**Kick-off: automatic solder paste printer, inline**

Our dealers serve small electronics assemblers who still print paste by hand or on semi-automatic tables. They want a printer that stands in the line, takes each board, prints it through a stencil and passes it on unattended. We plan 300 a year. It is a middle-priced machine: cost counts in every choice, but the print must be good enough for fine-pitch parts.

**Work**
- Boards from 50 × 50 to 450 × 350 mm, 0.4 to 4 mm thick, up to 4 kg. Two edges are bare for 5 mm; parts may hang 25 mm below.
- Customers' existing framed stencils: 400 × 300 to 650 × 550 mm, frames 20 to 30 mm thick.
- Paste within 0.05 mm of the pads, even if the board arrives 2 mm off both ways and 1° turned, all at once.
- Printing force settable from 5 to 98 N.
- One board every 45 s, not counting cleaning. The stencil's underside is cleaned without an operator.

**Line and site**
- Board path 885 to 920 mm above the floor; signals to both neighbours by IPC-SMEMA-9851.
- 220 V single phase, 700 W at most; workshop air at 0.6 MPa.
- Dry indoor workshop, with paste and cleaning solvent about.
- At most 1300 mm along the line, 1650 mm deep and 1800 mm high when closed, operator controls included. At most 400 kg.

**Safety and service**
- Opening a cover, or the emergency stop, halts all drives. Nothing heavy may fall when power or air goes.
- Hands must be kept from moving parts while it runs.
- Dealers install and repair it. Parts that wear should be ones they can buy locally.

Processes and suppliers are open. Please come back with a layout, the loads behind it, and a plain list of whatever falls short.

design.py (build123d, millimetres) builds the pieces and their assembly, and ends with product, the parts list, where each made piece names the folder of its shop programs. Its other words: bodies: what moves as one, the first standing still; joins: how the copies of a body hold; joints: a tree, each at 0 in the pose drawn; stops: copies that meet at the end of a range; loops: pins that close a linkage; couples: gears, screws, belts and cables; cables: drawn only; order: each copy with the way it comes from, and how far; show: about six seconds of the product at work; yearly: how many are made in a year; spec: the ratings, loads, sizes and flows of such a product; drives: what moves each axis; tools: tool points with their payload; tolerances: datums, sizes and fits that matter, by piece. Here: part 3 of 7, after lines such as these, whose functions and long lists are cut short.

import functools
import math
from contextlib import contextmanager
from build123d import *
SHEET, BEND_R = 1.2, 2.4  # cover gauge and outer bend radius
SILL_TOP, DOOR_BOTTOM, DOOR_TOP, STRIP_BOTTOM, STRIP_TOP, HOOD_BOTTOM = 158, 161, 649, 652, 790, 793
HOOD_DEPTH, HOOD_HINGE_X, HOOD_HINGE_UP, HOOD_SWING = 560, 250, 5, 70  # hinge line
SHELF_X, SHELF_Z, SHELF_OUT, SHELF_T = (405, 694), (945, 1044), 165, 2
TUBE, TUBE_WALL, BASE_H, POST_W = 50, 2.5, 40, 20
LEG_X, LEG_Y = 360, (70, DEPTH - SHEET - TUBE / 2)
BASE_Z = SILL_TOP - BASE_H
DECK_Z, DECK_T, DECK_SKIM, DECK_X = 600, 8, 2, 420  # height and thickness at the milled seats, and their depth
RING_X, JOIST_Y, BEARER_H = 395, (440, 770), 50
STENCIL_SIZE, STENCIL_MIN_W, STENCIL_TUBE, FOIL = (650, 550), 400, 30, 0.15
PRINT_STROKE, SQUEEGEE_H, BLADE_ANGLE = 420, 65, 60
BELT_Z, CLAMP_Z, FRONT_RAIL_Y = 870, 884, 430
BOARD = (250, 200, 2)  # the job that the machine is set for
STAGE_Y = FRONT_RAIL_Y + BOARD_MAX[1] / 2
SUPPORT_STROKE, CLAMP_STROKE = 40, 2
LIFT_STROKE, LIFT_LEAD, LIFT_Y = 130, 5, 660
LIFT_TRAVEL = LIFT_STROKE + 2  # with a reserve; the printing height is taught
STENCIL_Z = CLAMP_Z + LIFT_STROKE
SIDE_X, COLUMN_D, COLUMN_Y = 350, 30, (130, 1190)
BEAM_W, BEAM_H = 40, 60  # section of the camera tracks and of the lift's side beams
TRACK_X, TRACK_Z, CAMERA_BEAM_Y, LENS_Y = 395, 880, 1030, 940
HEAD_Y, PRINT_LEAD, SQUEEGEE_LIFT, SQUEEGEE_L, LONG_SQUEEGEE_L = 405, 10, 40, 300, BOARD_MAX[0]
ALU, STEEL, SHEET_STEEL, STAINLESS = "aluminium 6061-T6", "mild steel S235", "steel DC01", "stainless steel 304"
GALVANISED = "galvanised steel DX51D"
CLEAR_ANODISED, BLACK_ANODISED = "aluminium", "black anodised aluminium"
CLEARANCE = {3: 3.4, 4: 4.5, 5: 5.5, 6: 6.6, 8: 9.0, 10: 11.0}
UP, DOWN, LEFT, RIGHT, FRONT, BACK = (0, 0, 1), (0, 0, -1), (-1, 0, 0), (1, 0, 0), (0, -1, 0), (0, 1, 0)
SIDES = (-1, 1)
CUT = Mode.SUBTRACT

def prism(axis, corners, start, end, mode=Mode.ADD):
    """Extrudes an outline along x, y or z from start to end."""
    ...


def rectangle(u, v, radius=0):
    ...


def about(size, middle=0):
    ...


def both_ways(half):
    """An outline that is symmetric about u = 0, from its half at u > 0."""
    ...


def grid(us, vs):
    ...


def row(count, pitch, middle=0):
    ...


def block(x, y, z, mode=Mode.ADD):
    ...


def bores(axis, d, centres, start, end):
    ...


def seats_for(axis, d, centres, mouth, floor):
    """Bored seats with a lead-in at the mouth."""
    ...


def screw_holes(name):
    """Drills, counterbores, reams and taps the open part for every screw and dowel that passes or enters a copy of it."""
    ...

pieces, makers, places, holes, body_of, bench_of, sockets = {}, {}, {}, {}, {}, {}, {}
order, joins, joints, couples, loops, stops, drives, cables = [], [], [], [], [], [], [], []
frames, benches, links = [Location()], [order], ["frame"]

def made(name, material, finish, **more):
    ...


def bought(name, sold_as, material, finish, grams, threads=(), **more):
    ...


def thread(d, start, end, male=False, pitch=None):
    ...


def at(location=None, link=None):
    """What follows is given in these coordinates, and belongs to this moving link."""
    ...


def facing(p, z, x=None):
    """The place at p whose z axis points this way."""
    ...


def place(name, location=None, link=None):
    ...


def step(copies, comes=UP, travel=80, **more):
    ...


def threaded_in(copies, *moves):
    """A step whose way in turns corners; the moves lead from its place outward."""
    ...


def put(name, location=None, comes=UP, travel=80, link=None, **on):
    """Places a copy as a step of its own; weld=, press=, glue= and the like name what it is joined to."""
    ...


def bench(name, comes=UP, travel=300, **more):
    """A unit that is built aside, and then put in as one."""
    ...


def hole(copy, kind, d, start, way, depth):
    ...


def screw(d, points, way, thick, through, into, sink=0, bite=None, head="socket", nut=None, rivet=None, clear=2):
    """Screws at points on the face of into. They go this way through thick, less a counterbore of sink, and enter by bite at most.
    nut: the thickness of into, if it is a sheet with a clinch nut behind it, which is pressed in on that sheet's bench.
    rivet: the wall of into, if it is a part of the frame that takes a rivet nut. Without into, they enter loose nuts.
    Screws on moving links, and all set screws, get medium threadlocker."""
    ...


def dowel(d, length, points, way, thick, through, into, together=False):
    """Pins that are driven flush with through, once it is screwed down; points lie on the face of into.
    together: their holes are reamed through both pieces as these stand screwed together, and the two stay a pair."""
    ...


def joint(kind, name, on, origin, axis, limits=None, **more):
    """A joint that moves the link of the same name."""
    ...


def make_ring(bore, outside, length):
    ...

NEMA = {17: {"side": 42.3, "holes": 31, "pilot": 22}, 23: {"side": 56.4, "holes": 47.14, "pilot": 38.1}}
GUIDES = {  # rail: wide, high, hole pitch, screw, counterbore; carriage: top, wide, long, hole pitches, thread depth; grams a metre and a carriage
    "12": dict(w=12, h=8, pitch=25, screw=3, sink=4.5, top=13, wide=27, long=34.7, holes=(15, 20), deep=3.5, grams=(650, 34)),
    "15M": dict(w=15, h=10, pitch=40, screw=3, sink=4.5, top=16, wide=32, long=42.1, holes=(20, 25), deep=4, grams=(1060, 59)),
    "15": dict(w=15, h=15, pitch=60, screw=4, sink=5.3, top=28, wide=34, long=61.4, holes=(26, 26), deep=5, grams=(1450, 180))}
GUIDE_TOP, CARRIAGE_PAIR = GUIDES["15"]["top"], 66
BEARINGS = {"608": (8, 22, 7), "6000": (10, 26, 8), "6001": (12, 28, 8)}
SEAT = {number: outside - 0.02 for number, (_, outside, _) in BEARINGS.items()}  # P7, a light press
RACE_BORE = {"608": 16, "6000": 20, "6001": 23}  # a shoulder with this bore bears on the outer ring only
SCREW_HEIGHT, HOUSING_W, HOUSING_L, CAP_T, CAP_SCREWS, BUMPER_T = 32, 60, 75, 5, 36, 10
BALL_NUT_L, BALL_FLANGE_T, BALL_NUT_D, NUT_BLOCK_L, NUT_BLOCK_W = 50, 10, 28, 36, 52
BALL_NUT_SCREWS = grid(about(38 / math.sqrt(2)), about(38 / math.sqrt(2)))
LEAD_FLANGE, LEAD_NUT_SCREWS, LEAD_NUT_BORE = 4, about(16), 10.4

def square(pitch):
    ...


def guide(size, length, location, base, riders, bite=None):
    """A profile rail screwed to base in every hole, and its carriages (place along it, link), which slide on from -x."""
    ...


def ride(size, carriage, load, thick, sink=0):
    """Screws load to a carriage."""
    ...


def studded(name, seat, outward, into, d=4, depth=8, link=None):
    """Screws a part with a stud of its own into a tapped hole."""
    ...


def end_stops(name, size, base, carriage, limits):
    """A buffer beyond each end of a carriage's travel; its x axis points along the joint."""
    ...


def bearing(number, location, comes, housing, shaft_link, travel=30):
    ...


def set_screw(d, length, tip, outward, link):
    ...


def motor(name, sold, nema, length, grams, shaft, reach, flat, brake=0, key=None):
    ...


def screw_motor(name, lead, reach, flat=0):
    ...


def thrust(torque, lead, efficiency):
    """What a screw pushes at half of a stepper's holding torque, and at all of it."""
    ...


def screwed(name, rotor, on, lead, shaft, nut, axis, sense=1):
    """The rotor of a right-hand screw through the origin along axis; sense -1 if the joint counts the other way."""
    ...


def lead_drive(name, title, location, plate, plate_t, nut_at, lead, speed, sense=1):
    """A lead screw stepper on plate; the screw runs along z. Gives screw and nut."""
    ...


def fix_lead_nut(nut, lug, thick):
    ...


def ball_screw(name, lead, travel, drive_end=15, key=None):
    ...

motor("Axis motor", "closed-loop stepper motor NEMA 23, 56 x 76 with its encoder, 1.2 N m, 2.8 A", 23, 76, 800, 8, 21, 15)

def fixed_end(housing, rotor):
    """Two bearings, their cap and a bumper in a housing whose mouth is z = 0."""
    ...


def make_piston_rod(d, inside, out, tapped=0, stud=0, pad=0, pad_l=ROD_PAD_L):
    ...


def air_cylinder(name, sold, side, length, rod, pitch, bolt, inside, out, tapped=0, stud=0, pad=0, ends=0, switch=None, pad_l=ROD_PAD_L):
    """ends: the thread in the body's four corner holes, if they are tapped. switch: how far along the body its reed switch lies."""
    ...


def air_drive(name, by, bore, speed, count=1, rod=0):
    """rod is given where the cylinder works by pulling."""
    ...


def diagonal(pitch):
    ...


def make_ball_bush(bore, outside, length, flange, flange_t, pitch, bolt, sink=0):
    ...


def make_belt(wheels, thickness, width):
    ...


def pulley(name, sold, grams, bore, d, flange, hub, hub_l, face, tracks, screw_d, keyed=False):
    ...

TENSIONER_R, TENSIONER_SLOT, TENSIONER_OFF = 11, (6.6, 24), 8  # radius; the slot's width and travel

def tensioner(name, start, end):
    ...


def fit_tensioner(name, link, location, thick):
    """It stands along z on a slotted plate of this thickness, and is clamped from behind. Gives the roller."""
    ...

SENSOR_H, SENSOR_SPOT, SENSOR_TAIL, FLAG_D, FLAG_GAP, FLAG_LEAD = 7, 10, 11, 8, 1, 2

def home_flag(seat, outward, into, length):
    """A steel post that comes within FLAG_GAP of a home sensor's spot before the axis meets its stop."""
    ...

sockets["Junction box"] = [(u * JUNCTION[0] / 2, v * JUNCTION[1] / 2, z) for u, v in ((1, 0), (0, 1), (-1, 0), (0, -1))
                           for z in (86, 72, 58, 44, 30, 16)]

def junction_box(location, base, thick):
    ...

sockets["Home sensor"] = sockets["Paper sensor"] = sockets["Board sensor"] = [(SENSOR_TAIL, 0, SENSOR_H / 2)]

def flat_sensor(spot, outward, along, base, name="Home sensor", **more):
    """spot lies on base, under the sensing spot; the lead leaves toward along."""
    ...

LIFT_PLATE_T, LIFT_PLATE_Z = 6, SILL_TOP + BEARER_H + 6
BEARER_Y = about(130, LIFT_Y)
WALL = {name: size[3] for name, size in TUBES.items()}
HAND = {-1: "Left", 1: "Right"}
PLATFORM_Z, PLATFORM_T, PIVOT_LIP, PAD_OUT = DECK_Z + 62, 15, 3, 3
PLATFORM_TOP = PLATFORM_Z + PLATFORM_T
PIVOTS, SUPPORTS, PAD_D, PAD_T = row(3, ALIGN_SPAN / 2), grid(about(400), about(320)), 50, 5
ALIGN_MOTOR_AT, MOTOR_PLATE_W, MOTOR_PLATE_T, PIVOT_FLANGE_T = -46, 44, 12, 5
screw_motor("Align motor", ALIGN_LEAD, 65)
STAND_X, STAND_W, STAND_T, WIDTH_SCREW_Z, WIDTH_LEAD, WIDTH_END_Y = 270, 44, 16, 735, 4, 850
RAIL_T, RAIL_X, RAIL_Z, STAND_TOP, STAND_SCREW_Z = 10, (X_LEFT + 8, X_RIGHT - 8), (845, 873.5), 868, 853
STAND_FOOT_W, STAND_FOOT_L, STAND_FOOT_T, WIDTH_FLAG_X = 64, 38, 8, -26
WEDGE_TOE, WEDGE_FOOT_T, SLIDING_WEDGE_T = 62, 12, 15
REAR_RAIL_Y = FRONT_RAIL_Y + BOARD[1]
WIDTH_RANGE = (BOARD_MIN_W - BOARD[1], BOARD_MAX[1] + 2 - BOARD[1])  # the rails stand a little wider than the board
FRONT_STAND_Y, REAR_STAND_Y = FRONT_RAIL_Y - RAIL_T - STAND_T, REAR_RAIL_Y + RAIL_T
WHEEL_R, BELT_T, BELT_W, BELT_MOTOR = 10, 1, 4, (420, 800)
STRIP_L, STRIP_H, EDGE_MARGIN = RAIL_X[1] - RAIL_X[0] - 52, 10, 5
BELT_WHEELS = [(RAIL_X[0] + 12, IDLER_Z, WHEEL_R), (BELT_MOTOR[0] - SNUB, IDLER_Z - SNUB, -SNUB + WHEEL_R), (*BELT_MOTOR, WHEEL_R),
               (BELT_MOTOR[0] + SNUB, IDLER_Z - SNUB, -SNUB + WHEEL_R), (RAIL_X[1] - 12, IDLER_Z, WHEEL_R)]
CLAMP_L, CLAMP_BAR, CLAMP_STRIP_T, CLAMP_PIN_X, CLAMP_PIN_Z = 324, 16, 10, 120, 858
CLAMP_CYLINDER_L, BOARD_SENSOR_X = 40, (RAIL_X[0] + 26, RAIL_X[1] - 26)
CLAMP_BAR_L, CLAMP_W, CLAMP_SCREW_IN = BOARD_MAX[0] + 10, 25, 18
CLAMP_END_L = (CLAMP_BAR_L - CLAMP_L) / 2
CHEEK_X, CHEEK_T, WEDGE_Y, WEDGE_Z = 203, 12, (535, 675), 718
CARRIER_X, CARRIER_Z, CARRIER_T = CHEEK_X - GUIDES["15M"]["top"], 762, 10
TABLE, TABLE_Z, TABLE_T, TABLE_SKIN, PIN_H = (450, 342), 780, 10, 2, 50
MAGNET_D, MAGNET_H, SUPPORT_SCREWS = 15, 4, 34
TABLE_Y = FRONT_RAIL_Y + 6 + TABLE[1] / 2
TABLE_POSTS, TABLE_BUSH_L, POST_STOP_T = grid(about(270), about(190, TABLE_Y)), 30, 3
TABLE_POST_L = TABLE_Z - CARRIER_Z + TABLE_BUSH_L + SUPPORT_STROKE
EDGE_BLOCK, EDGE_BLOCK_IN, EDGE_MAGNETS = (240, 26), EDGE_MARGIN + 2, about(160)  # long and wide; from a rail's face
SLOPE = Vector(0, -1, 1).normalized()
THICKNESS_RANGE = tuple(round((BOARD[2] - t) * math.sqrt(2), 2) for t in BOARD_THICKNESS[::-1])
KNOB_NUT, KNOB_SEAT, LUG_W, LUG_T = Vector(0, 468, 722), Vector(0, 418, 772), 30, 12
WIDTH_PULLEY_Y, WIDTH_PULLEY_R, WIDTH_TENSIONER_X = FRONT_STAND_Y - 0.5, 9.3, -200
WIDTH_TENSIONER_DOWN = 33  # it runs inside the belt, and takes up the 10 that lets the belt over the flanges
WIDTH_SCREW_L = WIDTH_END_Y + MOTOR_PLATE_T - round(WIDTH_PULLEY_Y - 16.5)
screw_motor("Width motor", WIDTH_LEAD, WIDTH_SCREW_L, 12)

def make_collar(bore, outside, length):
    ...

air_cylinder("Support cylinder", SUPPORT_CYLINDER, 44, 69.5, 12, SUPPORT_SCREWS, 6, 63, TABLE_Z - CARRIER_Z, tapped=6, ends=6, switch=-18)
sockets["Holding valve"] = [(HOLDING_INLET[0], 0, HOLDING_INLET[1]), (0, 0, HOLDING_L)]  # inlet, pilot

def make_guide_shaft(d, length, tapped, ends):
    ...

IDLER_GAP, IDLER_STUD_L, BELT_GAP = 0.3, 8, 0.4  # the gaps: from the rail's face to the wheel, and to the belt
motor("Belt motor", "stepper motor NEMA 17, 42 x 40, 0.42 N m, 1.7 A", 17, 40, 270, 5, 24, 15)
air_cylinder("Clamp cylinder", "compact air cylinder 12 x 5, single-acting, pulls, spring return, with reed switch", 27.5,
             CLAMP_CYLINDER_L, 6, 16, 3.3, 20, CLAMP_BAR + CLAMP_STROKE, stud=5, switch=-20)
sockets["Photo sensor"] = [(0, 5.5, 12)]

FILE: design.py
def build_platform(pivots):
    """The platform with the width axis; gives it and the four stands."""
    with bench("platform", UP, 150):
        platform = put("Platform", Pos(0, STAGE_Y, PLATFORM_Z))
        for x, y in SUPPORTS:
            put("Wear pad", Pos(x, STAGE_Y + y, PLATFORM_Z - PAD_OUT), DOWN, glue=platform)
        for x, pivot in zip(PIVOTS, pivots):
            bearing("6000", Pos(x, STAGE_Y, PLATFORM_Z + PIVOT_LIP), UP, platform, body_of[pivot])
        stands, wheels, middle = {}, [], REAR_STAND_Y + STAND_T / 2
        for s in SIDES:
            x, rotor = s * STAND_X, "width screw" if s > 0 else "left width screw"
            carriage, = guide("15", 360, Pos(x, middle, PLATFORM_TOP) * Rot(0, 0, 90), platform, [(0, "width")])
            end_stops("width", "15", platform, carriage, WIDTH_RANGE)
            with bench("rear stand", UP, 80):
                stands[s, 1] = put("Rear stand", Pos(x, middle, PLATFORM_TOP + GUIDE_TOP), link="width")
                if s > 0:
                    home_flag((x + WIDTH_FLAG_X, middle, PLATFORM_TOP + GUIDE_TOP), DOWN, stands[s, 1], GUIDE_TOP - SENSOR_H - FLAG_GAP)
            ride("15", carriage, stands[s, 1], STAND_FOOT_T)
            stands[s, 0] = put("Front stand", Pos(x, FRONT_STAND_Y, PLATFORM_TOP))
            seat, nut_at = facing((x, WIDTH_END_Y + MOTOR_PLATE_T, WIDTH_SCREW_Z), FRONT,
                                  RIGHT), WIDTH_END_Y + MOTOR_PLATE_T - REAR_STAND_Y - STAND_T
            if s > 0:
                end = put("Width motor plate", Pos(x, WIDTH_END_Y, WIDTH_SCREW_Z))
                shaft, nut = lead_drive("width", "Width motor", seat, end, MOTOR_PLATE_T, nut_at, WIDTH_LEAD, 20, -1)
            else:
                with at(seat):
                    shaft, nut = place("Width screw", link=rotor), place("Width nut", Pos(0, 0, nut_at), "width")
                    step([shaft, nut], DOWN, WIDTH_SCREW_L + 5)
                    joint("hinge", rotor, "platform", (0, 0, 0), UP)
                end = put("Width end plate", Pos(x, WIDTH_END_Y, WIDTH_SCREW_Z), BACK, 40)
                with at(seat):
                    bearing("608", None, DOWN, end, rotor)
                    put("Collar 8", Pos(0, 0, -8.3), DOWN, 20, rotor)
                    set_screw(4, 4, (0, 4, -4.3), BACK, rotor)
            for into, y in ((stands[s, 0], FRONT_STAND_Y + STAND_T / 2), (end, WIDTH_END_Y + MOTOR_PLATE_T / 2)):
                screw(5, [(u, y, PLATFORM_TOP) for u in about(28, x)], UP, PLATFORM_T, platform, into, 5.5)
            fix_lead_nut(nut, stands[s, 1], STAND_T)
            bearing("608", facing((x, FRONT_STAND_Y, WIDTH_SCREW_Z), BACK), FRONT, stands[s, 0], rotor)  # a slip fit on the screw, behind the pulley
            wheels.append(put("Width pulley", facing((x, WIDTH_PULLEY_Y, WIDTH_SCREW_Z), FRONT, RIGHT), FRONT, link=rotor))
            set_screw(3, 3, (x, WIDTH_PULLEY_Y - 3.5, WIDTH_SCREW_Z + (3.5 if s < 0 else 4)), UP, rotor)
        angle = put("Tensioner bracket", Pos(WIDTH_TENSIONER_X, FRONT_STAND_Y - 6, PLATFORM_TOP))
        screw(4, [(u, FRONT_STAND_Y + 14, PLATFORM_TOP) for u in about(18, WIDTH_TENSIONER_X)], DOWN, SHELF_T, angle, platform)
        roller = fit_tensioner("Width tensioner", "width tensioner",
                               facing((WIDTH_TENSIONER_X, FRONT_STAND_Y - 6, WIDTH_SCREW_Z - WIDTH_TENSIONER_DOWN), FRONT), SHELF_T)
        belt = place("Width belt", facing((0, WIDTH_PULLEY_Y - 8.5, WIDTH_SCREW_Z), FRONT, RIGHT))
        benches[-1].append({"put": [belt], "in_place": "wound"})
        couples.append({"follows": "width tensioner", "drive": "width screw", "between": [roller, wheels[1]], "belt": belt})
        couples.append({"follows": "left width screw", "drive": "width screw", "between": wheels, "belt": belt})
        bracket = put("Knob bracket", Pos(KNOB_SEAT))
        screw(5, [(x, KNOB_SEAT.Y - 12, PLATFORM_TOP) for x in about(16)], UP, PLATFORM_T, platform, bracket, 5.5)
        put("Bush 8 x 8", facing(KNOB_SEAT - SLOPE * 9, SLOPE), SLOPE, press=bracket)
        junction_box(Pos(205, 850, PLATFORM_TOP), platform, PLATFORM_T)
        flat_sensor((STAND_X + WIDTH_FLAG_X, middle + WIDTH_RANGE[1] - FLAG_LEAD, PLATFORM_TOP), UP, BACK, platform)
    joint("slide", "width", "platform", (STAND_X, middle, PLATFORM_TOP + GUIDE_TOP), BACK, WIDTH_RANGE)
    for x, pivot in zip(PIVOTS, pivots):
        top = PLATFORM_Z + PIVOT_LIP + BEARINGS["6000"][2]
        washer = put("Pivot washer", Pos(x, STAGE_Y, top), link=body_of[pivot])
        screw(5, [(x, STAGE_Y, top - 0.2)], DOWN, 1.4, washer, pivot, bite=9, clear=20)
    return platform, stands

def build_support_lift(platform):
    wedge_y, fixed, posts = sum(WEDGE_Y) / 2, [], []
    with bench("support lift", UP, 200):
        with at(link="thickness"):
            carrier = put("Carrier", Pos(0, TABLE_Y, CARRIER_Z))
            for x, y in TABLE_POSTS:
                bush = put("Table bush", facing((x, y, CARRIER_Z), DOWN, RIGHT), DOWN)
                screw(4, [(x + u, y + v, CARRIER_Z) for u, v in square(22.6)], UP, 6, bush, carrier)
                with at(Pos(x, y, TABLE_Z - TABLE_POST_L), "support lift"), bench("table post", DOWN, 100):
                    posts.append(put("Table post"))
                    washer = put("Post stop", Pos(0, 0, -POST_STOP_T), DOWN)
                    screw(6, [(0, 0, 0)], UP, POST_STOP_T, washer, posts[-1], bite=9)
                stops.append({"joint": "support lift", "at": SUPPORT_STROKE, "between": [washer, bush]})
            barrel, rod = place("Support cylinder body", Pos(0, TABLE_Y, CARRIER_Z)), place("Support cylinder rod", Pos(0, TABLE_Y, CARRIER_Z), "support lift")
            step([barrel, rod, place("Holding valve", facing(plug(barrel, 1), FRONT, RIGHT))], DOWN)
            screw(6, [(x, TABLE_Y + y, CARRIER_Z) for x, y in square(SUPPORT_SCREWS)], DOWN, CARRIER_T, carrier, barrel)
            lug = put("Thickness lug", Pos(KNOB_NUT), DOWN)
            nut = put("Thickness nut", facing(KNOB_NUT, -SLOPE, RIGHT), SLOPE, 15)
            nut_screws = fix_lead_nut(nut, lug, LUG_T)
            screw(5, [(x, KNOB_NUT.Y + 21, CARRIER_Z) for x in about(16)], DOWN, CARRIER_T, carrier, lug)
        for s in SIDES:
            with bench("wedge", DOWN, 120):
                fixed.append(put("Fixed wedge", Pos(s * (CHEEK_X + CHEEK_T / 2), wedge_y, PLATFORM_TOP)))
                riders = [guide("15M", 58, facing((s * CHEEK_X, y, WEDGE_Z), (-s, 0, 0), SLOPE), fixed[-1], [(0, "thickness")])[0]
                          for y in WEDGE_Y]
                wedge = put("Sliding wedge", Pos(s * (CARRIER_X - SLIDING_WEDGE_T / 2), wedge_y, WEDGE_Z), (-s, 0, 0), link="thickness")
                for carriage in riders:
                    ride("15M", carriage, wedge, SLIDING_WEDGE_T)
            screw(5, [(s * (CARRIER_X - SLIDING_WEDGE_T / 2), y, CARRIER_Z) for y in row(3, 85, wedge_y)], DOWN, CARRIER_T, carrier, wedge)
    for s, wedge in zip(SIDES, fixed):
        screw(5, [(s * (CHEEK_X + CHEEK_T / 2), y, PLATFORM_TOP) for y in about(WEDGE_Y[1] - WEDGE_Y[0] + 2 * WEDGE_TOE - 16, wedge_y)],
              DOWN, WEDGE_FOOT_T, wedge, platform)
    with at(facing(KNOB_SEAT, SLOPE, RIGHT), "thickness knob"):
        nut_z, collar_l, head_h = -(KNOB_SEAT - KNOB_NUT).length, 8, 3  # one collar takes the thrust, and two end the nut's travel
        heights = (-18, nut_z + LEAD_FLANGE + THICKNESS_RANGE[1], nut_z - LUG_T - head_h + THICKNESS_RANGE[0] - collar_l)
        collars = [put("Collar 8", Pos(0, 0, z) * Rot(0, 0, -90), RIGHT, 60) for z in heights]
        shaft = put("Thickness screw", None, UP, 125)
        for z in heights:
            set_screw(4, 4, (4, 0, z + collar_l / 2), RIGHT, "thickness knob")
        stops.extend([{"joint": "thickness", "at": THICKNESS_RANGE[1], "between": [nut, collars[1]]},
                      {"joint": "thickness", "at": THICKNESS_RANGE[0], "between": [nut_screws[0], collars[2]]}])
        knob = put("Thickness knob", Pos(0, 0, 0.1))
        hole(knob, "tap", 4, Vector(0, 10, 6.6), Vector(FRONT), 7)
        set_screw(4, 6, (0, 3.5, 6.6), BACK, "thickness knob")
        screwed("thickness", "thickness knob", "platform", 2, shaft, nut, UP)
    joint("slide", "thickness", "platform", (CARRIER_X, wedge_y, WEDGE_Z), SLOPE, THICKNESS_RANGE, holds_by=[nut, shaft])
    with at(link="support lift"):
        table = put("Support table", Pos(0, TABLE_Y, TABLE_Z), UP, 120)
        for (x, y), post in zip(TABLE_POSTS, posts):
            screw(6, [(x, y, TABLE_Z)], DOWN, TABLE_T, table, post, bite=10, head="flush")
        screw(6, [(0, TABLE_Y, TABLE_Z)], DOWN, TABLE_T, table, rod, bite=10, head="flush")
        skin = put("Table skin", Pos(0, TABLE_Y, TABLE_Z + TABLE_T), glue=table)
        for y, turn in ((FRONT_RAIL_Y + EDGE_BLOCK_IN, 0), (REAR_RAIL_Y - EDGE_BLOCK_IN, 180)):
            with at(Pos(0, y, TABLE_Z + TABLE_T + TABLE_SKIN) * Rot(0, 0, turn)), bench("support block", UP, 100):
                bearer = put("Support block")
                for x in EDGE_MAGNETS:
                    put("Pin magnet", Pos(x, EDGE_BLOCK[1] / 2, 0), DOWN, glue=bearer, magnet=skin)
        for x, y in grid(row(4, 64), row(3, 48, FRONT_RAIL_Y + BOARD[1] / 2)):
            with at(Pos(x, y, TABLE_Z + TABLE_T + TABLE_SKIN)), bench("support pin", UP, 100):
                pin = put("Support pin")
                put("Pin magnet", None, DOWN, glue=pin, magnet=skin)
    joint("slide", "support lift", "thickness", (0, TABLE_Y, CARRIER_Z), UP, (0, SUPPORT_STROKE))
    air_drive("support lift", (barrel, rod), 32, 80)


def build_rail(hand, face, inward, stands):
    """A conveyor rail whose inner face is y = face, with belt and clamp; inward is 1 on the front rail."""
    link, rotor, back, normal = links[-1], f"{hand} belt", face - inward * RAIL_T, Vector(0, inward, 0)
    turn = Rot(0, 0, 180 * (inward > 0))

    def on(x, z, off=0.0):
        return Vector(x, face + inward * off, z)

    with bench("conveyor rail", UP, 120):
        rail = put("Conveyor rail", Pos(0, min(face, back), 0))
        strip = put("Belt strip", Pos(on(sum(RAIL_X) / 2, BELT_Z - BELT_T, EDGE_MARGIN / 2)) * turn, normal)
        screw(3, [on(x, BELT_Z - BELT_T - STRIP_H / 2) for x in row(5, 210, sum(RAIL_X) / 2)], -normal,
              EDGE_MARGIN, strip, rail, bite=7, head="flush")
        seat = facing(on(*BELT_MOTOR, -RAIL_T), normal, (inward, 0, 0))
        case, shaft = place("Belt motor case", seat * Rot(0, 0, 180)), place("Belt motor shaft", seat, rotor)
        step([case, shaft], -normal)
        screw(3, [on(BELT_MOTOR[0] + x, BELT_MOTOR[1] + z, -RAIL_T) for x, z in square(NEMA[17]["holes"])],
              -normal, RAIL_T, rail, case, bite=4.5)
        driver = put("Belt pulley", seat * Pos(0, 0, RAIL_T + 0.4), normal, link=rotor)
        with at(seat):
            hole(driver, "tap", 3, Vector(0, 7, RAIL_T + 10), Vector(FRONT), 5.5)
            set_screw(3, 5, (0, 2, RAIL_T + 10), BACK, rotor)
        joint("hinge", rotor, link, on(*BELT_MOTOR), BACK)
        idlers = []
        for k, (x, z, r) in enumerate(w for w in BELT_WHEELS if w[:2] != BELT_MOTOR):
            idler = f"{hand} idler {k + 1}"
            hub, wheel = place("Idler hub", facing(on(x, z), normal)), place("Idler wheel", facing(on(x, z, IDLER_GAP), normal), idler)
            step([hub, wheel], normal)
            hole(rail, "tap", 4, on(x, z), -normal, RAIL_T)
            joint("hinge", idler, link, on(x, z), BACK)
            idlers.append((idler, wheel, r < 0))
        belt = place("Conveyor belt", facing(on(0, 0, BELT_GAP + BELT_W * (inward > 0)), FRONT, RIGHT))
        benches[-1].append({"put": [belt], "in_place": "wound"})
        couples.extend({"follows": idler, "drive": rotor, "between": [wheel, driver], "belt": belt, "crossed": crossed}
                       for idler, wheel, crossed in idlers)
        drives.append({"joint": rotor, "by": [case, shaft], "rated": 0.2, "peak": 0.42,
                       "speed": round(math.degrees(400 / (WHEEL_R + BELT_T / 2)))})
        pins = [on(x, CLAMP_PIN_Z, -RAIL_T) for x in about(2 * CLAMP_PIN_X)]
        if inward > 0:
            bar = put("Fixed clamp bar", Pos(on(0, CLAMP_PIN_Z, -RAIL_T)) * turn, FRONT)
            screw(6, pins, BACK, CLAMP_BAR, bar, rail, bite=9)
            for x in BOARD_SENSOR_X:
                bracket = put("Sensor bracket", Pos(on(x, RAIL_Z[0] - 34, -RAIL_T)), FRONT)
                screw(3, [on(u, RAIL_Z[0] + 6, -RAIL_T) for u in about(14, x)], BACK, SHELF_T, bracket, rail)
                sensor = put("Photo sensor", Pos(on(x, RAIL_Z[0] - 34 + SHELF_T, 17)), BACK)
                screw(3, [on(u, RAIL_Z[0] - 34 + SHELF_T, 17) for u in about(12, x)], UP, SHELF_T, bracket, sensor, bite=5, head="button")
        else:
            with at(Pos(on(0, CLAMP_PIN_Z, -RAIL_T - CLAMP_STROKE)), "side clamp"):
                bar = put("Moving clamp bar", None, BACK)
                put("Bush 8 x 15", facing((-CLAMP_PIN_X, 0.5, 0), BACK), BACK, press=bar)
                heads = [studded("Clamp pin", (x, -CLAMP_STROKE, 0), BACK, rail, 6, 10) for x in about(2 * CLAMP_PIN_X)]
                with at(facing((0, CLAMP_BAR, 0), FRONT, DOWN)):
                    barrel, rod = place("Clamp cylinder body"), place("Clamp cylinder rod", link=link)
                    step([barrel, rod], DOWN)
                    hole(rail, "tap", 5, Vector(0, 0, CLAMP_BAR + CLAMP_STROKE), Vector(UP), 10)
                    screw(3, [(x, y, 0) for x, y in diagonal(16)], UP, CLAMP_CYLINDER_L, barrel, bar)
                joint("slide", "side clamp", link, (0, 0, 0), FRONT, (0, CLAMP_STROKE))
                stops.extend([{"joint": "side clamp", "at": 0, "between": [bar, heads[0]]},
                              {"joint": "side clamp", "at": CLAMP_STROKE, "between": [bar, rail]}])
                air_drive("side clamp", (rod, barrel), 12, 20, rod=6)
        ends = [("Clamp strip end", x, about(30, x)) for x in about(CLAMP_L + CLAMP_END_L)]
        for name, middle, screws in (("Clamp strip", 0, row(4, 100)), *ends):
            top = put(name, Pos(on(middle, CLAMP_Z)) * turn, link=body_of[bar])
            screw(4, [on(x, CLAMP_Z - CLAMP_STRIP_T, -CLAMP_SCREW_IN) for x in screws], DOWN, CLAMP_STRIP_T, top, bar, 4.5)
    for s, stand in zip(SIDES, stands):
        screw(5, [on(x, STAND_SCREW_Z, -RAIL_T) for x in about(24, s * STAND_X)], normal, STAND_T, stand, rail, bite=9)


def build_conveyor(pivots):
    with at(link="platform"):
        platform, stands = build_platform(pivots)
        build_support_lift(platform)
        build_rail("front", FRONT_RAIL_Y, 1, [stands[s, 0] for s in SIDES])
    with at(link="width"):
        build_rail("rear", REAR_RAIL_Y, -1, [stands[s, 1] for s in SIDES])


# ================================================================ stencil lift
# Two ball screws under the deck push two yokes, whose four columns carry the lift frame. Heights on the frame count from the stencil's underside.
LIFT_HOUSING_H, YOKE_W, YOKE_H = 20, 50, 40
BUSH_FLANGE_T, BUSH_SCREWS, BUSH_SINK = 10, 42.4, 6.1
LIFT_SHOULDER = LIFT_PLATE_Z + LIFT_HOUSING_H
YOKE_Z = LIFT_SHOULDER + CAP_T + BUMPER_T + BALL_FLANGE_T + LIFT_TRAVEL
LIFT_PULLEY_Z, LIFT_PULLEY_L, LIFT_PULLEY_D, LIFT_FLANGE_D = LIFT_SHOULDER - 64, 28, 30.7, 36
LIFT_BELT_T, YOKE_OVER, GUARD_Z, GUARD_SCREW_Z = 1.8, 22, (BASE_Z + 8, SILL_TOP + BEARER_H - 4), SILL_TOP + BEARER_H / 2
LIFT_TENSIONER_X, LIFT_TENSIONER_Y = 290, 6.5  # here it takes up the 5 by which the belt is longer than the way round its pulleys
LIFT_SCREW_KEY, LIFT_MOTOR_KEY, SHIM_T = -50, 26, 1
LEDGE_T, LEDGE_W, WEB_T, FLANGE_Z, FLANGE_W, CHANNEL_L = 6, 20, 14, (38, 51), 40, 520
CROSS_Y, CROSS_W, CROSS_H, CROSS_SCREW_BACK = about(580, STAGE_Y), 20, 40, 3  # the screws pass between those of the print drive
CROSS_Z = FLANGE_Z[1] + GUIDE_TOP
SIDE_Z = CROSS_Z + CROSS_H
SIDE_Y = (COLUMN_Y[0] - 20, COLUMN_Y[1] + 20)
RELIEF_Y, RELIEF_H = (LENS_Y - 20, CAMERA_BEAM_Y + 70), 6  # under the side beams
COLUMN_L = STENCIL_Z + SIDE_Z - SHIM_T - YOKE_Z - YOKE_H
BEAM_TRAVEL = (STENCIL_SIZE[0] - STENCIL_MIN_W) / 2
BEAM_LINE = WEB_T - FLANGE_W / 2  # the carriages' middle, from the stencil's edge
STENCIL_CLAMPS, STENCIL_CLAMP_IN, STENCIL_CLAMP_L = about(240), -12, 50
HOLD_STROKE, STENCIL_CLAMP_STROKE = 5, 20  # locks and clamps let go by 5; the clamps' stroke takes frames from 16 to 34 thick
CHANNEL_FLARE, LEDGE_RAMP = (15, 3), (12, 3)  # lead-ins at the channel's mouths: long, deep
STOP_ARM_T, STOP_SLOT, STOP_SLOT_Y, STOP_SCREW_Z, STOP_TOP = 8, 50, -35, sum(FLANGE_Z) / 2, FLANGE_Z[1] - 1
STOP_HOLES = [STENCIL_SIZE[1] / 2 + STOP_SLOT_Y - k * STOP_SLOT for k in range(7)]  # with its slot, the back stop reaches any frame
RULE_T, RULE_TICK = 0.3, 5
LOCK_L, LOCK_H, LOCK_ROD_Z, LOCK_OUT = 36, 48, 36, 10
STENCIL_PULL = 900
RELEASED = {"hood": HOOD_SWING, **{f"{hand} stencil clamp {k}": HOLD_STROKE for hand in ("left", "right") for k in (1, 2)}}
UNLOADED = {**RELEASED, "stencil": STENCIL_PULL}
LIFT_THREAD = ball_screw("Lift", LIFT_LEAD, LIFT_TRAVEL, LIFT_PULLEY_L, LIFT_SCREW_KEY)
motor("Lift motor", "closed-loop stepper motor NEMA 23, 56 x 112, 3 N m, 4.2 A, with encoder and 24 V power-off brake 2 N m, keyed shaft",
      23, 112, 2300, 10, 40, 34, 60, LIFT_MOTOR_KEY)
# Keys carry the torque of motor and brake; the set screws only locate. The shafts stand upright, so every pulley has flanges;
# a belt is laid round its outer pulley first, and goes on or comes off with the twin pulley.
pulley("Lift pulley", "timing pulley HTD 5M, 20 teeth, two flanges, bore 10 with keyway, for 9 mm belt",
       38, 10, LIFT_PULLEY_D, LIFT_FLANGE_D, 23, 14, 11, 1, 4, True)
pulley("Twin pulley", "double timing pulley HTD 5M, 20 teeth, bore 10 with keyway, for 9 mm belts",
       65, 10, LIFT_PULLEY_D, LIFT_FLANGE_D, 23, 8, 11, 2, 4, True)
bought("Lift belt", "timing belt HTD 5M, 9 wide, endless, 805 long", "rubber", "black rubber", 22, flexible=True)(
    lambda: make_belt([(0, 0, LIFT_PULLEY_D / 2), (LIFT_TENSIONER_X, -LIFT_TENSIONER_Y, -TENSIONER_R - LIFT_BELT_T),
                       (SIDE_X, 0, LIFT_PULLEY_D / 2)], LIFT_BELT_T, 9))
tensioner("Lift tensioner", 10, 38)
bought("Collar 10", "set collar 10 x 28 x 10", "steel", "blackened steel", 40,
       [thread(4, (0, 5, 5), (0, 14, 5))])(lambda: make_collar(10, 28, 10))
# Peeled, column by column, until the foil lies parallel to the clamp strips within 0.05.
bought("Column shim", "laminated peel shim 10.5 x 30 x 1, layers of 0.05", "stainless steel", "stainless steel",
       5)(lambda: make_ring(10.5, COLUMN_D, SHIM_T))
bought("Column bush", "long flanged linear ball bush LMK30L", "steel", "nickel",
       760)(lambda: make_ball_bush(COLUMN_D, 45, 123, 58, BUSH_FLANGE_T, BUSH_SCREWS, 6.6, BUSH_SINK))
bought("Column", f"hardened shaft 30 h6 x {COLUMN_L}, ends tapped M10", "steel", "chrome", round(5.5 * COLUMN_L),
       [thread(10, (0, 0, 0), (0, 0, 25)), thread(10, (0, 0, COLUMN_L), (0, 0, COLUMN_L - 25))])(lambda: make_guide_shaft(COLUMN_D,
               COLUMN_L, 10, [(0, 25), (COLUMN_L - 25, COLUMN_L)]))


@made("Lift housing", ALU, BLACK_ANODISED)
def make_lift_housing():
    long, wide = 84, 50
    with BuildPart() as housing:
        prism("z", rectangle(about(long), about(wide), 6), -LIFT_HOUSING_H, 0)
        seats_for("z", SEAT["6001"], [(0, 0)], 0, -2 * BEARINGS["6001"][2])
        bores("z", RACE_BORE["6001"], [(0, 0)], -LIFT_HOUSING_H, 0)
        screw_holes("Lift housing")
    return housing.part


@made("Lift yoke", ALU, CLEAR_ANODISED)
def make_lift_yoke():
    long, slot_w, slot_l, slots = COLUMN_Y[1] - COLUMN_Y[0] + 2 * YOKE_OVER, 26, 190, (*about(340), *about(770))
    with BuildPart() as yoke:
        block(about(YOKE_W), about(long), (0, YOKE_H))
        for y in slots:
            prism("z", rectangle(about(slot_w), about(slot_l, y), slot_w / 2), 0, YOKE_H, CUT)
        bores("z", BALL_NUT_D + 0.5, [(0, 0)], 0, YOKE_H)
        screw_holes("Lift yoke")
    return yoke.part


@made("Belt skirt", GALVANISED, "zinc steel")
def make_belt_skirt():
    """Closes the belts' bay under a bearer; with it off, the belts slip out under their pulleys."""
    with BuildPart() as skirt:
        prism("y", rectangle(about(2 * LEG_X - TUBE - 4), GUARD_Z, 4), *about(SHEET))
        screw_holes("Belt skirt")
    return skirt.part


@made("Belt end cover", GALVANISED, "zinc steel")
def make_belt_end_cover():
    with BuildPart() as cover:
        prism("x", rectangle(about(BEARER_Y[1] - BEARER_Y[0] + BASE_H), GUARD_Z, 4), *about(SHEET))
        screw_holes("Belt end cover")
    return cover.part


def long_beam(name, span, windows, relief=None):
    """A bar on edge with lightening windows; a guide runs along its top. relief: from where to where its underside is cut back."""
    window_l, window_h, window_z = 90, 24, 28
    with BuildPart() as beam:
        block(about(BEAM_W), span, (0, BEAM_H))
        for y in windows:
            prism("x", rectangle(about(window_l, y), about(window_h, window_z), window_h / 2), *about(BEAM_W), CUT)
        if relief:
            block(about(BEAM_W), relief, (0, RELIEF_H), CUT)
        screw_holes(name)
    return beam.part


@made("Side beam", ALU, CLEAR_ANODISED)
def make_side_beam():
    """Its relief comes down over the parked camera's junction box and chain."""
    return long_beam("Side beam", SIDE_Y, (250, *row(4, 115, STAGE_Y + 10), 1060), RELIEF_Y)


@made("Cross beam", ALU, CLEAR_ANODISED)
def make_cross_beam():
    with BuildPart() as beam:
        block(about(2 * SIDE_X + BEAM_W), about(CROSS_W), (0, CROSS_H))
        screw_holes("Cross beam")
    return beam.part


@made("Stencil beam", ALU, CLEAR_ANODISED)
def make_stencil_beam():
    """A channel for the frame's edge, which is x = 0; the top flange runs on to the two carriages."""
    reach, tip_hole = (CROSS_Y[1] - CROSS_Y[0]) / 2 + 19, 15
    with BuildPart() as beam:
        prism("x", both_ways([(CHANNEL_L / 2, -LEDGE_T), (CHANNEL_L / 2, FLANGE_Z[0], 8.5), (reach, FLANGE_Z[0]), (reach, FLANGE_Z[1])]),
              WEB_T - FLANGE_W, WEB_T)
        block((-FLANGE_W, 0), about(2 * reach), (0, FLANGE_Z[0]), CUT)
        block((-FLANGE_W, -LEDGE_W), about(2 * reach), (-LEDGE_T, 0), CUT)
        for s in SIDES:
            mouth = CHANNEL_L / 2 - CHANNEL_FLARE[0]
            toe = mouth - 6  # the ledge leaves room for the flare's cutter
            prism("x", [(s * (toe - LEDGE_RAMP[0]), 0), (s * toe, -LEDGE_RAMP[1]), (s * toe, -LEDGE_T), (s * reach, -LEDGE_T),
                        (s * reach, 0)], -LEDGE_W, 0, CUT)
            prism("z", [(0, s * mouth), (2 * CHANNEL_FLARE[1], s * (mouth + 2 * CHANNEL_FLARE[0])), (0, s * (mouth + 2 * CHANNEL_FLARE[0]))],
                  -LEDGE_T, FLANGE_Z[0], CUT)
        bores("z", tip_hole, grid([STENCIL_CLAMP_IN], STENCIL_CLAMPS), *FLANGE_Z)
        screw_holes("Stencil beam")
    return beam.part


@made("Stencil stop", ALU, BLACK_ANODISED)
def make_stencil_stop():
    """Its arm is clamped to the flange's edge, and its finger hangs behind the frame, which meets it at y = 0."""
    edge, finger, tail, arm_z, toe = WEB_T - FLANGE_W, 15, -70, 36, 3
    with BuildPart() as stop:
        prism("x", [(tail, arm_z, 3), (0, arm_z, 3.5), (0, toe), (finger, toe), (finger, STOP_TOP), (tail, STOP_TOP, 3)],
              edge - STOP_ARM_T, edge)
        block((edge, edge + 12), (0, finger), (toe, FLANGE_Z[0] - 0.1))  # bears under the flange, so that the stop can't swing
        prism("x", rectangle(about(STOP_SLOT + CLEARANCE[5], STOP_SLOT_Y), about(CLEARANCE[5], STOP_SCREW_Z),
                             CLEARANCE[5] / 2), edge - STOP_ARM_T, edge, CUT)
    return stop.part


def make_rule(length, wide):  # only each fifth tick is drawn
    with BuildPart() as rule:
        block(about(length + 4), (0, wide), (0, RULE_T))
        for k, x in enumerate(row(length // RULE_TICK + 1, RULE_TICK)):
            block(about(0.3, x), (0, wide * (0.4 if k % 2 else 0.7)), (RULE_T / 2, RULE_T), CUT)
    return rule.part


for title, size in (("Beam rule", (130, 13)), ("Stop rule", (STOP_SLOT, 6))):
    bought(title, f"self-adhesive steel rule {size[0]} x {size[1]}", "stainless steel", "stainless steel",
           round(0.0025 * size[0] * size[1], 1))(functools.partial(make_rule, *size))
air_cylinder("Stencil clamp", f"compact air cylinder 16 x {STENCIL_CLAMP_STROKE}, double-acting, rubber tip, with reed switch", 29,
             STENCIL_CLAMP_L, 8, 18, 3.3, 36, FLANGE_Z[1] - STENCIL_TUBE, pad=14, switch=-28)
LOCK = "block air cylinder 20 x 10, double-acting, rubber tip"
LOCK_SCREWS = [(-11, -8), (11, -28)]
bought("Beam lock rod", LOCK, "stainless steel", "stainless steel", 14)(lambda: make_piston_rod(8, 22, LOCK_OUT, pad=14))


@bought("Beam lock body", LOCK, "aluminium", "aluminium", 95)
def make_beam_lock_body():
    with BuildPart() as barrel:
        prism("y", rectangle(about(34), (0, LOCK_H), 3), -LOCK_L, 0)
        bores("y", 8.1, [(0, LOCK_ROD_Z)], 6 - LOCK_L, 0)
        bores("z", 4.5, LOCK_SCREWS, 0, LOCK_H)
    return barrel.part


sockets["Beam lock body"] = [(0, -LOCK_L, z) for z in (20, 36)]


def build_lift_drive(f):
    yokes, leg_back, yoke_end = [], LEG_Y[0] + TUBE / 2, COLUMN_Y[0] - YOKE_OVER
    flag_x, flag_z = LEG_X + 5, YOKE_Z + YOKE_H - 12
    flat_sensor((flag_x, leg_back, flag_z - FLAG_LEAD), BACK, LEFT, f["legs"][1, 0], rivet=WALL["Leg"])
    with at(Pos(0, LIFT_Y, 0)), bench("lift drive", RIGHT, 900):
        plate = put("Lift plate", Pos(0, 0, LIFT_PLATE_Z))
        seat = facing((0, 0, LIFT_PLATE_Z), DOWN, RIGHT)
        case, axle = place("Lift motor case", seat), place("Lift motor shaft", seat, "lift motor")
        step([case, axle])
        screw(5, [(x, y, LIFT_PLATE_Z) for x, y in square(NEMA[23]["holes"])], DOWN, 5, case, plate, bite=LIFT_PLATE_T + 1)
        with at(seat, "lift motor"):
            put("Key", Pos(0, 0, LIFT_MOTOR_KEY), FRONT, 5)
        with at(facing((0, 0, LIFT_PULLEY_Z + LIFT_PULLEY_L + 8), DOWN, RIGHT), "lift motor"):
            twin = put("Twin pulley")
            set_screw(4, 6, (0, 4.5, 4), BACK, "lift motor")
        joint("hinge", "lift motor", "frame", (0, 0, LIFT_PLATE_Z), UP)
        for s, hand in HAND.items():
            rotor = f"{hand.lower()} lift screw"
            with at(Pos(s * SIDE_X, 0, LIFT_SHOULDER)):
                housing = put("Lift housing")
                screw(6, [(x, 0, -LIFT_HOUSING_H) for x in about(66)], DOWN, LIFT_HOUSING_H, housing, plate, 6, LIFT_PLATE_T)
                dowel(5, 26, [(k * 33, k * 15, -LIFT_HOUSING_H) for k in SIDES], DOWN, LIFT_HOUSING_H, housing, plate, together=True)
                rings, bumper = fixed_end(housing, rotor)
                with bench("lift screw", UP, 80):
                    shaft, nut = place("Lift ball screw", link=rotor), place("Lift ball nut", Pos(0, 0, YOKE_Z - LIFT_SHOULDER) * Rot(0, 0, 90), "stencil lift")
                    step([shaft, nut])
                    yokes.append(put("Lift yoke", Pos(0, 0, YOKE_Z - LIFT_SHOULDER), link="stencil lift"))
                    screw(5, [(x, y, YOKE_Z - LIFT_SHOULDER) for x, y in BALL_NUT_SCREWS], UP, BALL_FLANGE_T, nut, yokes[-1])
                    with bench("top stop"):
                        collar = put("Collar 10", Pos(0, 0, LIFT_THREAD), link=rotor)
                        top = put("Screw bumper", Pos(0, 0, LIFT_THREAD - BUMPER_T), DOWN, link=rotor, glue=collar)
                    set_screw(4, 8, (0, 5, LIFT_THREAD + 5), BACK, rotor)
                joins.extend([ring, shaft, "press"] for ring in rings)
                put("Lock nut", Pos(0, 0, -2 * BEARINGS["6001"][2]), DOWN, link=rotor)
                put("Key", Pos(0, 0, LIFT_SCREW_KEY), FRONT, 5, rotor)
                low = LIFT_PULLEY_Z - LIFT_SHOULDER
                with at(Pos(0, 0, low) if s > 0 else Pos(0, 0, low + LIFT_PULLEY_L) * Rot(0, 180, 0), rotor):  # hub down on the right, up on the left
                    wheel = put("Lift pulley", None, DOWN if s > 0 else UP)
                    set_screw(4, 6, (0, 4.5, 7), BACK, rotor)
                screwed("stencil lift", rotor, "frame", LIFT_LEAD, shaft, nut, UP)
                stops.extend({"joint": "stencil lift", "at": z, "between": [nut, other]} for z, other in ((-LIFT_TRAVEL, bumper), (0, top)))
            if s > 0:
                home_flag((flag_x, yoke_end - LIFT_Y, flag_z), FRONT, yokes[-1], round(yoke_end - leg_back - SENSOR_H - FLAG_GAP))
            idler = f"{hand.lower()} lift tensioner"
            roller = fit_tensioner("Lift tensioner", idler,
                                   facing((s * LIFT_TENSIONER_X, -s * LIFT_TENSIONER_Y, LIFT_PLATE_Z - LIFT_PLATE_T), DOWN), LIFT_PLATE_T)
            belt = place("Lift belt", Pos(0, 0, LIFT_PULLEY_Z + 2.5 + 14 * (s > 0)) * Rot(0, 0, 180 * (s < 0)))
            benches[-1].append({"put": [belt], "in_place": "wound"})
            couples.append({"follows": idler, "drive": rotor, "between": [roller, wheel], "belt": belt, "crossed": True})
            couples.append({"follows": "lift motor", "drive": rotor, "between": [twin, wheel], "belt": belt})
    for bearer, y in zip(f["bearers"], BEARER_Y):
        screw(6, [(x, y, LIFT_PLATE_Z - LIFT_PLATE_T) for x in row(3, 240)], DOWN, LIFT_PLATE_T, plate, bearer, rivet=WALL["Lift bearer"])
    for s, bearer, y, side in zip(SIDES, f["bearers"], BEARER_Y, f["base sides"]):
        face, out = y + s * BASE_H / 2, s * (LEG_X + TUBE / 2)
        skirt = place("Belt skirt", Pos(0, face + s * SHEET / 2, 0))
        threaded_in([skirt], (0, s * 30, 0), (0, 0, 100), (900, 0, 0))
        screw(4, [(x, face, GUARD_SCREW_Z) for x in about(400)], (0, -s, 0), SHEET, skirt, bearer, head="button", rivet=WALL["Lift bearer"])
        cover = put("Belt end cover", Pos(out + s * SHEET / 2, LIFT_Y, 0), (s, 0, 0), 40)
        screw(4, [(out, v, BASE_Z + BASE_H / 2) for v in about(120, LIFT_Y)], (-s, 0, 0), SHEET, cover,
              side, head="button", rivet=WALL["Base side tube"])
    drives.append({"joint": "stencil lift", "by": [case, axle], **thrust(3, LIFT_LEAD, 0.85), "speed": 30, "brake": True})
    joint("slide", "stencil lift", "frame", (SIDE_X, COLUMN_Y[0], DECK_Z + 60), UP, (-LIFT_TRAVEL, 0))
    columns = {}
    for (s, yoke), y in grid(list(zip(SIDES, yokes)), COLUMN_Y):
        bush = put("Column bush", Pos(s * SIDE_X, y, DECK_Z))
        screw(6, [(s * SIDE_X + u, y + v, DECK_Z) for u, v in square(BUSH_SCREWS)], DOWN, BUSH_FLANGE_T,
              bush, f["deck"], BUSH_SINK, DECK_T - 1)
        columns[s, y] = put("Column", Pos(s * SIDE_X, y, YOKE_Z + YOKE_H), UP, 200, "stencil lift")
        screw(10, [(s * SIDE_X, y, YOKE_Z + YOKE_H)], UP, YOKE_H, yoke, columns[s, y], 11, 21)
    return columns


def fit_stencil_stop(beam):
    """Hole and rule give each job's setting; the rules on the front cross beam do the same for the two beams."""
    edge = WEB_T - FLANGE_W
    for y in STOP_HOLES[1:]:
        hole(beam, "tap", 5, Vector(edge, y, STOP_SCREW_Z), Vector(RIGHT), 10)
    stop = put("Stencil stop", Pos(0, STENCIL_SIZE[1] / 2, 0), LEFT)
    put("Stop rule", facing((edge - 1, STOP_HOLES[0], STOP_TOP), UP, BACK), glue=stop)
    screw(5, [(edge, STOP_HOLES[0], STOP_SCREW_Z)], RIGHT, STOP_ARM_T, [], beam, bite=8, head="button")  # the squeegees pass its low head

def build_stencil_beam(s, crosses):
    name = f"{HAND[s].lower()} stencil beam"
    edge, locks = STENCIL_SIZE[0] / 2, {}
    with at(Pos(0, STAGE_Y, 0) * Rot(0, 0, 180 * (s < 0))):
        riders = []
        for cross, y in zip(crosses[::s], about(CROSS_Y[1] - CROSS_Y[0])):
            riders += guide("15", 186, facing((edge + BEAM_LINE - BEAM_TRAVEL / 2, y, CROSS_Z), DOWN, LEFT),
                            cross, [(-BEAM_TRAVEL / 2, name)])
            end_stops(name, "15", cross, riders[-1], (0, BEAM_TRAVEL))
        with at(Pos(edge, 0, 0), name):
            with bench("stencil beam", LEFT, 60):
                beam = put("Stencil beam")
                for k, y in enumerate(STENCIL_CLAMPS):
                    clamp = f"{HAND[s].lower()} stencil clamp {k + 1}"
                    with at(facing((STENCIL_CLAMP_IN, y, FLANGE_Z[1]), DOWN, FRONT)):
                        barrel, rod = place("Stencil clamp body"), place("Stencil clamp rod", link=clamp)
                        step([barrel, rod], DOWN)
                        screw(3, [(u, v, 0) for u, v in diagonal(18)], UP, STENCIL_CLAMP_L, barrel, beam, bite=10)
                        joint("slide", clamp, name, (0, 0, 0), DOWN, (HOLD_STROKE - STENCIL_CLAMP_STROKE, HOLD_STROKE))
                    air_drive(clamp, (barrel, rod), 16, 50)
                for k in (0, 1):
                    lock = f"{HAND[s].lower()} beam lock {k + 1}"
                    with at(Pos(BEAM_LINE, 0, FLANGE_Z[1]) * Rot(0, 0, 180 * k) * Pos(0, (CROSS_Y[1] - CROSS_Y[0] - CROSS_W) / 2 - LOCK_OUT, 0)):
                        barrel, rod = place("Beam lock body"), place("Beam lock rod", facing((0, 0, LOCK_ROD_Z), BACK), lock)
                        step([barrel, rod])
                        screw(4, [(u, v, 0) for u, v in LOCK_SCREWS], DOWN, LOCK_H, barrel, beam)
                        joint("slide", lock, name, (0, 0, LOCK_ROD_Z), FRONT, (0, HOLD_STROKE))
                    air_drive(lock, (barrel, rod), 20, 50)
                    locks[lock] = rod
            for carriage in riders:
                ride("15", carriage, beam, FLANGE_Z[1] - FLANGE_Z[0], 5)
            if s > 0:
                fit_stencil_stop(beam)
            joint("slide", name, "stencil lift", (BEAM_LINE, 0, FLANGE_Z[1]), LEFT, (0, BEAM_TRAVEL),
                  after={**UNLOADED, **dict.fromkeys(locks, HOLD_STROKE)}, holds_by=[rod, crosses[::s][0]])


def build_lift_frame(columns):
    with at(Pos(0, 0, STENCIL_Z), "stencil lift"):
        for s, y in columns:
            put("Column shim", Pos(s * SIDE_X, y, SIDE_Z - SHIM_T), travel=10)
        with bench("lift frame", UP, 10):
            crosses = [put("Cross beam", Pos(0, CROSS_Y[0], CROSS_Z)), place("Cross beam", Pos(0, CROSS_Y[1], CROSS_Z))]
            sides = {}
            for s in SIDES:
                sides[s] = put("Side beam", Pos(s * SIDE_X, 0, SIDE_Z))
                if s < 0:
                    step(crosses[1:], DOWN)
                for cross, y in zip(crosses, CROSS_Y):
                    screw(5, [(x, y + CROSS_SCREW_BACK, SIDE_Z) for x in about(24, s * SIDE_X)], DOWN, BEAM_H, sides[s], cross, 20)
                    dowel(6, 70, [(s * SIDE_X, y, SIDE_Z)], DOWN, BEAM_H, sides[s], cross)
            for s in SIDES:
                build_stencil_beam(s, crosses)
                put("Beam rule", facing((s * (STENCIL_SIZE[0] - BEAM_TRAVEL) / 2, CROSS_Y[0] - CROSS_W / 2, CROSS_Z + 1), FRONT, RIGHT),
                    FRONT, 10, glue=crosses[0])
            shoes = build_print_axis(sides)
        for (s, y), column in columns.items():
            screw(10, [(s * SIDE_X, y, SIDE_Z)], DOWN, BEAM_H, sides[s], column, 20)
        build_print_head(shoes)


STENCIL = "framed stencil 650 x 550, frame of 30 x 30 tube"


@bought("Stencil frame", STENCIL, "aluminium", "aluminium", 1250, prop=True)
def make_stencil_frame():
    with BuildPart() as frame:
        prism("z", rectangle(about(STENCIL_SIZE[0] - 0.6), about(STENCIL_SIZE[1]), 2), 0, STENCIL_TUBE)
        prism("z", rectangle(*(about(v - 2 * STENCIL_TUBE) for v in STENCIL_SIZE)), 0, STENCIL_TUBE, CUT)
    return frame.part


@bought("Stencil foil", STENCIL, "stainless steel", "stainless steel", 340, prop=True)
def make_stencil_foil():
    with BuildPart() as foil:
        prism("z", rectangle(*(about(v - 2 * STENCIL_TUBE) for v in STENCIL_SIZE)), 0, FOIL)
        with Locations(*[(x, FRONT_RAIL_Y + BOARD[1] / 2 - STAGE_Y + y, 0) for x, y in grid(row(8, 26), row(4, 40))]):
            Box(6, 10, 2, mode=CUT)
    return foil.part


def load_stencil():
    with at(Pos(0, STAGE_Y, STENCIL_Z), "stencil"):
        step([place("Stencil frame"), place("Stencil foil")], FRONT, 900)
        joint("slide", "stencil", "stencil lift", (0, 0, 0), FRONT, (0, STENCIL_PULL), comes_out=True, after=RELEASED)
        stops.append({"joint": "stencil", "at": 0, "between": ["Stencil frame-1", "Stencil stop-1"]})


# ================================================================ print gantry and head
# Each squeegee: a lead screw sets the height of an upper slide, whose air cylinder presses a floating slide down through a load cell.
# On that slide a yoke rocks about a pin, so that the blade levels itself on the foil.
SHOE_T, SHOE_L, PRINT_BEAM_T, PRINT_BEAM_END, PRINT_SCREW_BEHIND = 12, 110, 20, 35, 28
SHOE_Z = SIDE_Z + BEAM_H + GUIDE_TOP
SLIDE_AT, SLIDE_T, SLIDE_STOP_T, SLIDE_STOP_SCREWS = PRINT_BEAM_T / 2 + GUIDES["12"]["top"], 8, 3, about(16)
HEAD_RAIL_Z, FLOAT_Z, UPPER_Z, HEAD_TOP, HEAD_PLATE_T = (125, 265), 188, 238, 280, 10
HOLDER_TOP, YOKE_T, YOKE_END_T, THUMB_X, THUMB_OUT = SQUEEGEE_LIFT + FOIL + SQUEEGEE_H, 16, 8, 48, 41
YOKE_CROWN, ROCK_Z, ROCK_GAP, ROCK, FLOAT_W = 24, 13, 0.5, 1.8, 32  # crown and pin stand above the holder; the gap closes at this angle
FLOAT_LEG, FLOAT_SHOULDER, FLOAT_LIP = THUMB_OUT - YOKE_T / 2, HOLDER_TOP + YOKE_CROWN + ROCK_GAP, 6
HOLDER_KEY_X, HOLDER_KEY_OUT, YOKE_PLAY = 24, 4, 0.1
UPPER_SHELF, FLOAT_SHELF, CELL_H, SUSPENSION_L, SUSPENSION_OUT = (252, 262), (162, 172), 20, 47, 50
SQUEEGEE_SCREW_X, SQUEEGEE_LEAD, FLOAT_RANGE = 38, 4, (-3, 7)
BLADE_TIP, BLADE_FREE, BLADE_W, BLADE_SCREW, BLADE_BAR_T, BLADE_BAR_FROM = 24, 14, 38, 31, 3, 22
BLADE_UP = Vector(0, -math.cos(math.radians(BLADE_ANGLE)), math.sin(math.radians(BLADE_ANGLE)))
BLADE_OUT = Vector(0, BLADE_UP.Z, -BLADE_UP.Y)
screw_motor("Squeegee motor", SQUEEGEE_LEAD, 90)
air_cylinder("Suspension", "low-friction compact air cylinder 20 x 10, double-acting", 35.5, SUSPENSION_L, 10, 22, 5, 30,
             UPPER_SHELF[0] - SUSPENSION_L - FLOAT_SHELF[1] - CELL_H, tapped=6, ends=5)


def gantry_shoe(name, left, right):
    with BuildPart() as shoe:
        prism("z", rectangle((-left, right), about(SHOE_L), 4), 0, SHOE_T)
        screw_holes(name)
    return shoe.part


DRIVE_OUT = BEAM_W / 2 + SCREW_HEIGHT  # from a beam's middle to its ball screw
FLAG_OUT = BEAM_W / 2 + SENSOR_H + FLAG_GAP + FLAG_D / 2  # and to a flag that passes a sensor on its side
PRINT_FLAG_Y, SQUEEGEE_FLAG = HEAD_Y - 45, (28, sum(UPPER_SHELF) / 2)


@made("Idle shoe", ALU, CLEAR_ANODISED)
def make_idle_shoe():
    return gantry_shoe("Idle shoe", FLAG_OUT + 7, BEAM_W / 2)


@made("Drive shoe", ALU, CLEAR_ANODISED)
def make_drive_shoe():
    return gantry_shoe("Drive shoe", BEAM_W / 2, DRIVE_OUT + NUT_BLOCK_W / 2)


@made("Print beam", ALU, BLACK_ANODISED)
def make_print_beam():
    keel, middle, haunch, end = 30, 70, SIDE_X - 30, SIDE_X + BEAM_W / 2  # half widths
    seat = SHOE_Z + SHOE_T
    belly, window, window_pitch = seat - 25, (120, 30), 310
    with BuildPart() as beam:
        prism("y", both_ways([(keel, HEAD_RAIL_Z[0], 5), (middle, belly, 20), (haunch - 15, belly, 8), (haunch, seat, 8), (end, seat),
                              (end, seat + PRINT_BEAM_END), (haunch, seat + PRINT_BEAM_END), (middle, HEAD_TOP)]), *about(PRINT_BEAM_T))
        for x in about(window_pitch):
            prism("y", rectangle(about(window[0], x), about(window[1], seat + 10), window[1] / 2), *about(PRINT_BEAM_T), CUT)
        screw_holes("Print beam")
    return beam.part


@made("Head plate", ALU, BLACK_ANODISED)
def make_head_plate():
    long, wide = 130, 150
    with BuildPart() as plate:
        prism("z", rectangle(about(long), about(wide), 8), 0, HEAD_PLATE_T)
        bores("z", NEMA[17]["pilot"] + 0.2, [(s * SQUEEGEE_SCREW_X, s * SUSPENSION_OUT) for s in SIDES], 0, HEAD_PLATE_T)  # NEMA 17 pilots
        screw_holes("Head plate")
    return plate.part


@made("Slide stop", SHEET_STEEL, "zinc steel")
def make_slide_stop():
    """Closes the lower end of both guides, so that a slide which overruns stays on its rail and its nut on the screw."""
    wide, long = 30, 2 * (SLIDE_AT - 2)
    with BuildPart() as stop:
        prism("z", rectangle(about(wide), about(long), 3), 0, SLIDE_STOP_T)
        screw_holes("Slide stop")
    return stop.part


@made("Upper slide", ALU, CLEAR_ANODISED)
def make_upper_slide():
    wide, foot, arm = 36, UPPER_Z - 16, SQUEEGEE_SCREW_X + 14
    with BuildPart() as slide:
        block(about(wide), (SLIDE_AT, SLIDE_AT + SLIDE_T), (foot, UPPER_SHELF[0]))
        block((-wide / 2, arm), (SLIDE_AT, SUSPENSION_OUT + wide / 2), UPPER_SHELF)
        bores("z", LEAD_NUT_BORE, [(SQUEEGEE_SCREW_X, SUSPENSION_OUT)], *UPPER_SHELF)
        screw_holes("Upper slide")
    return slide.part
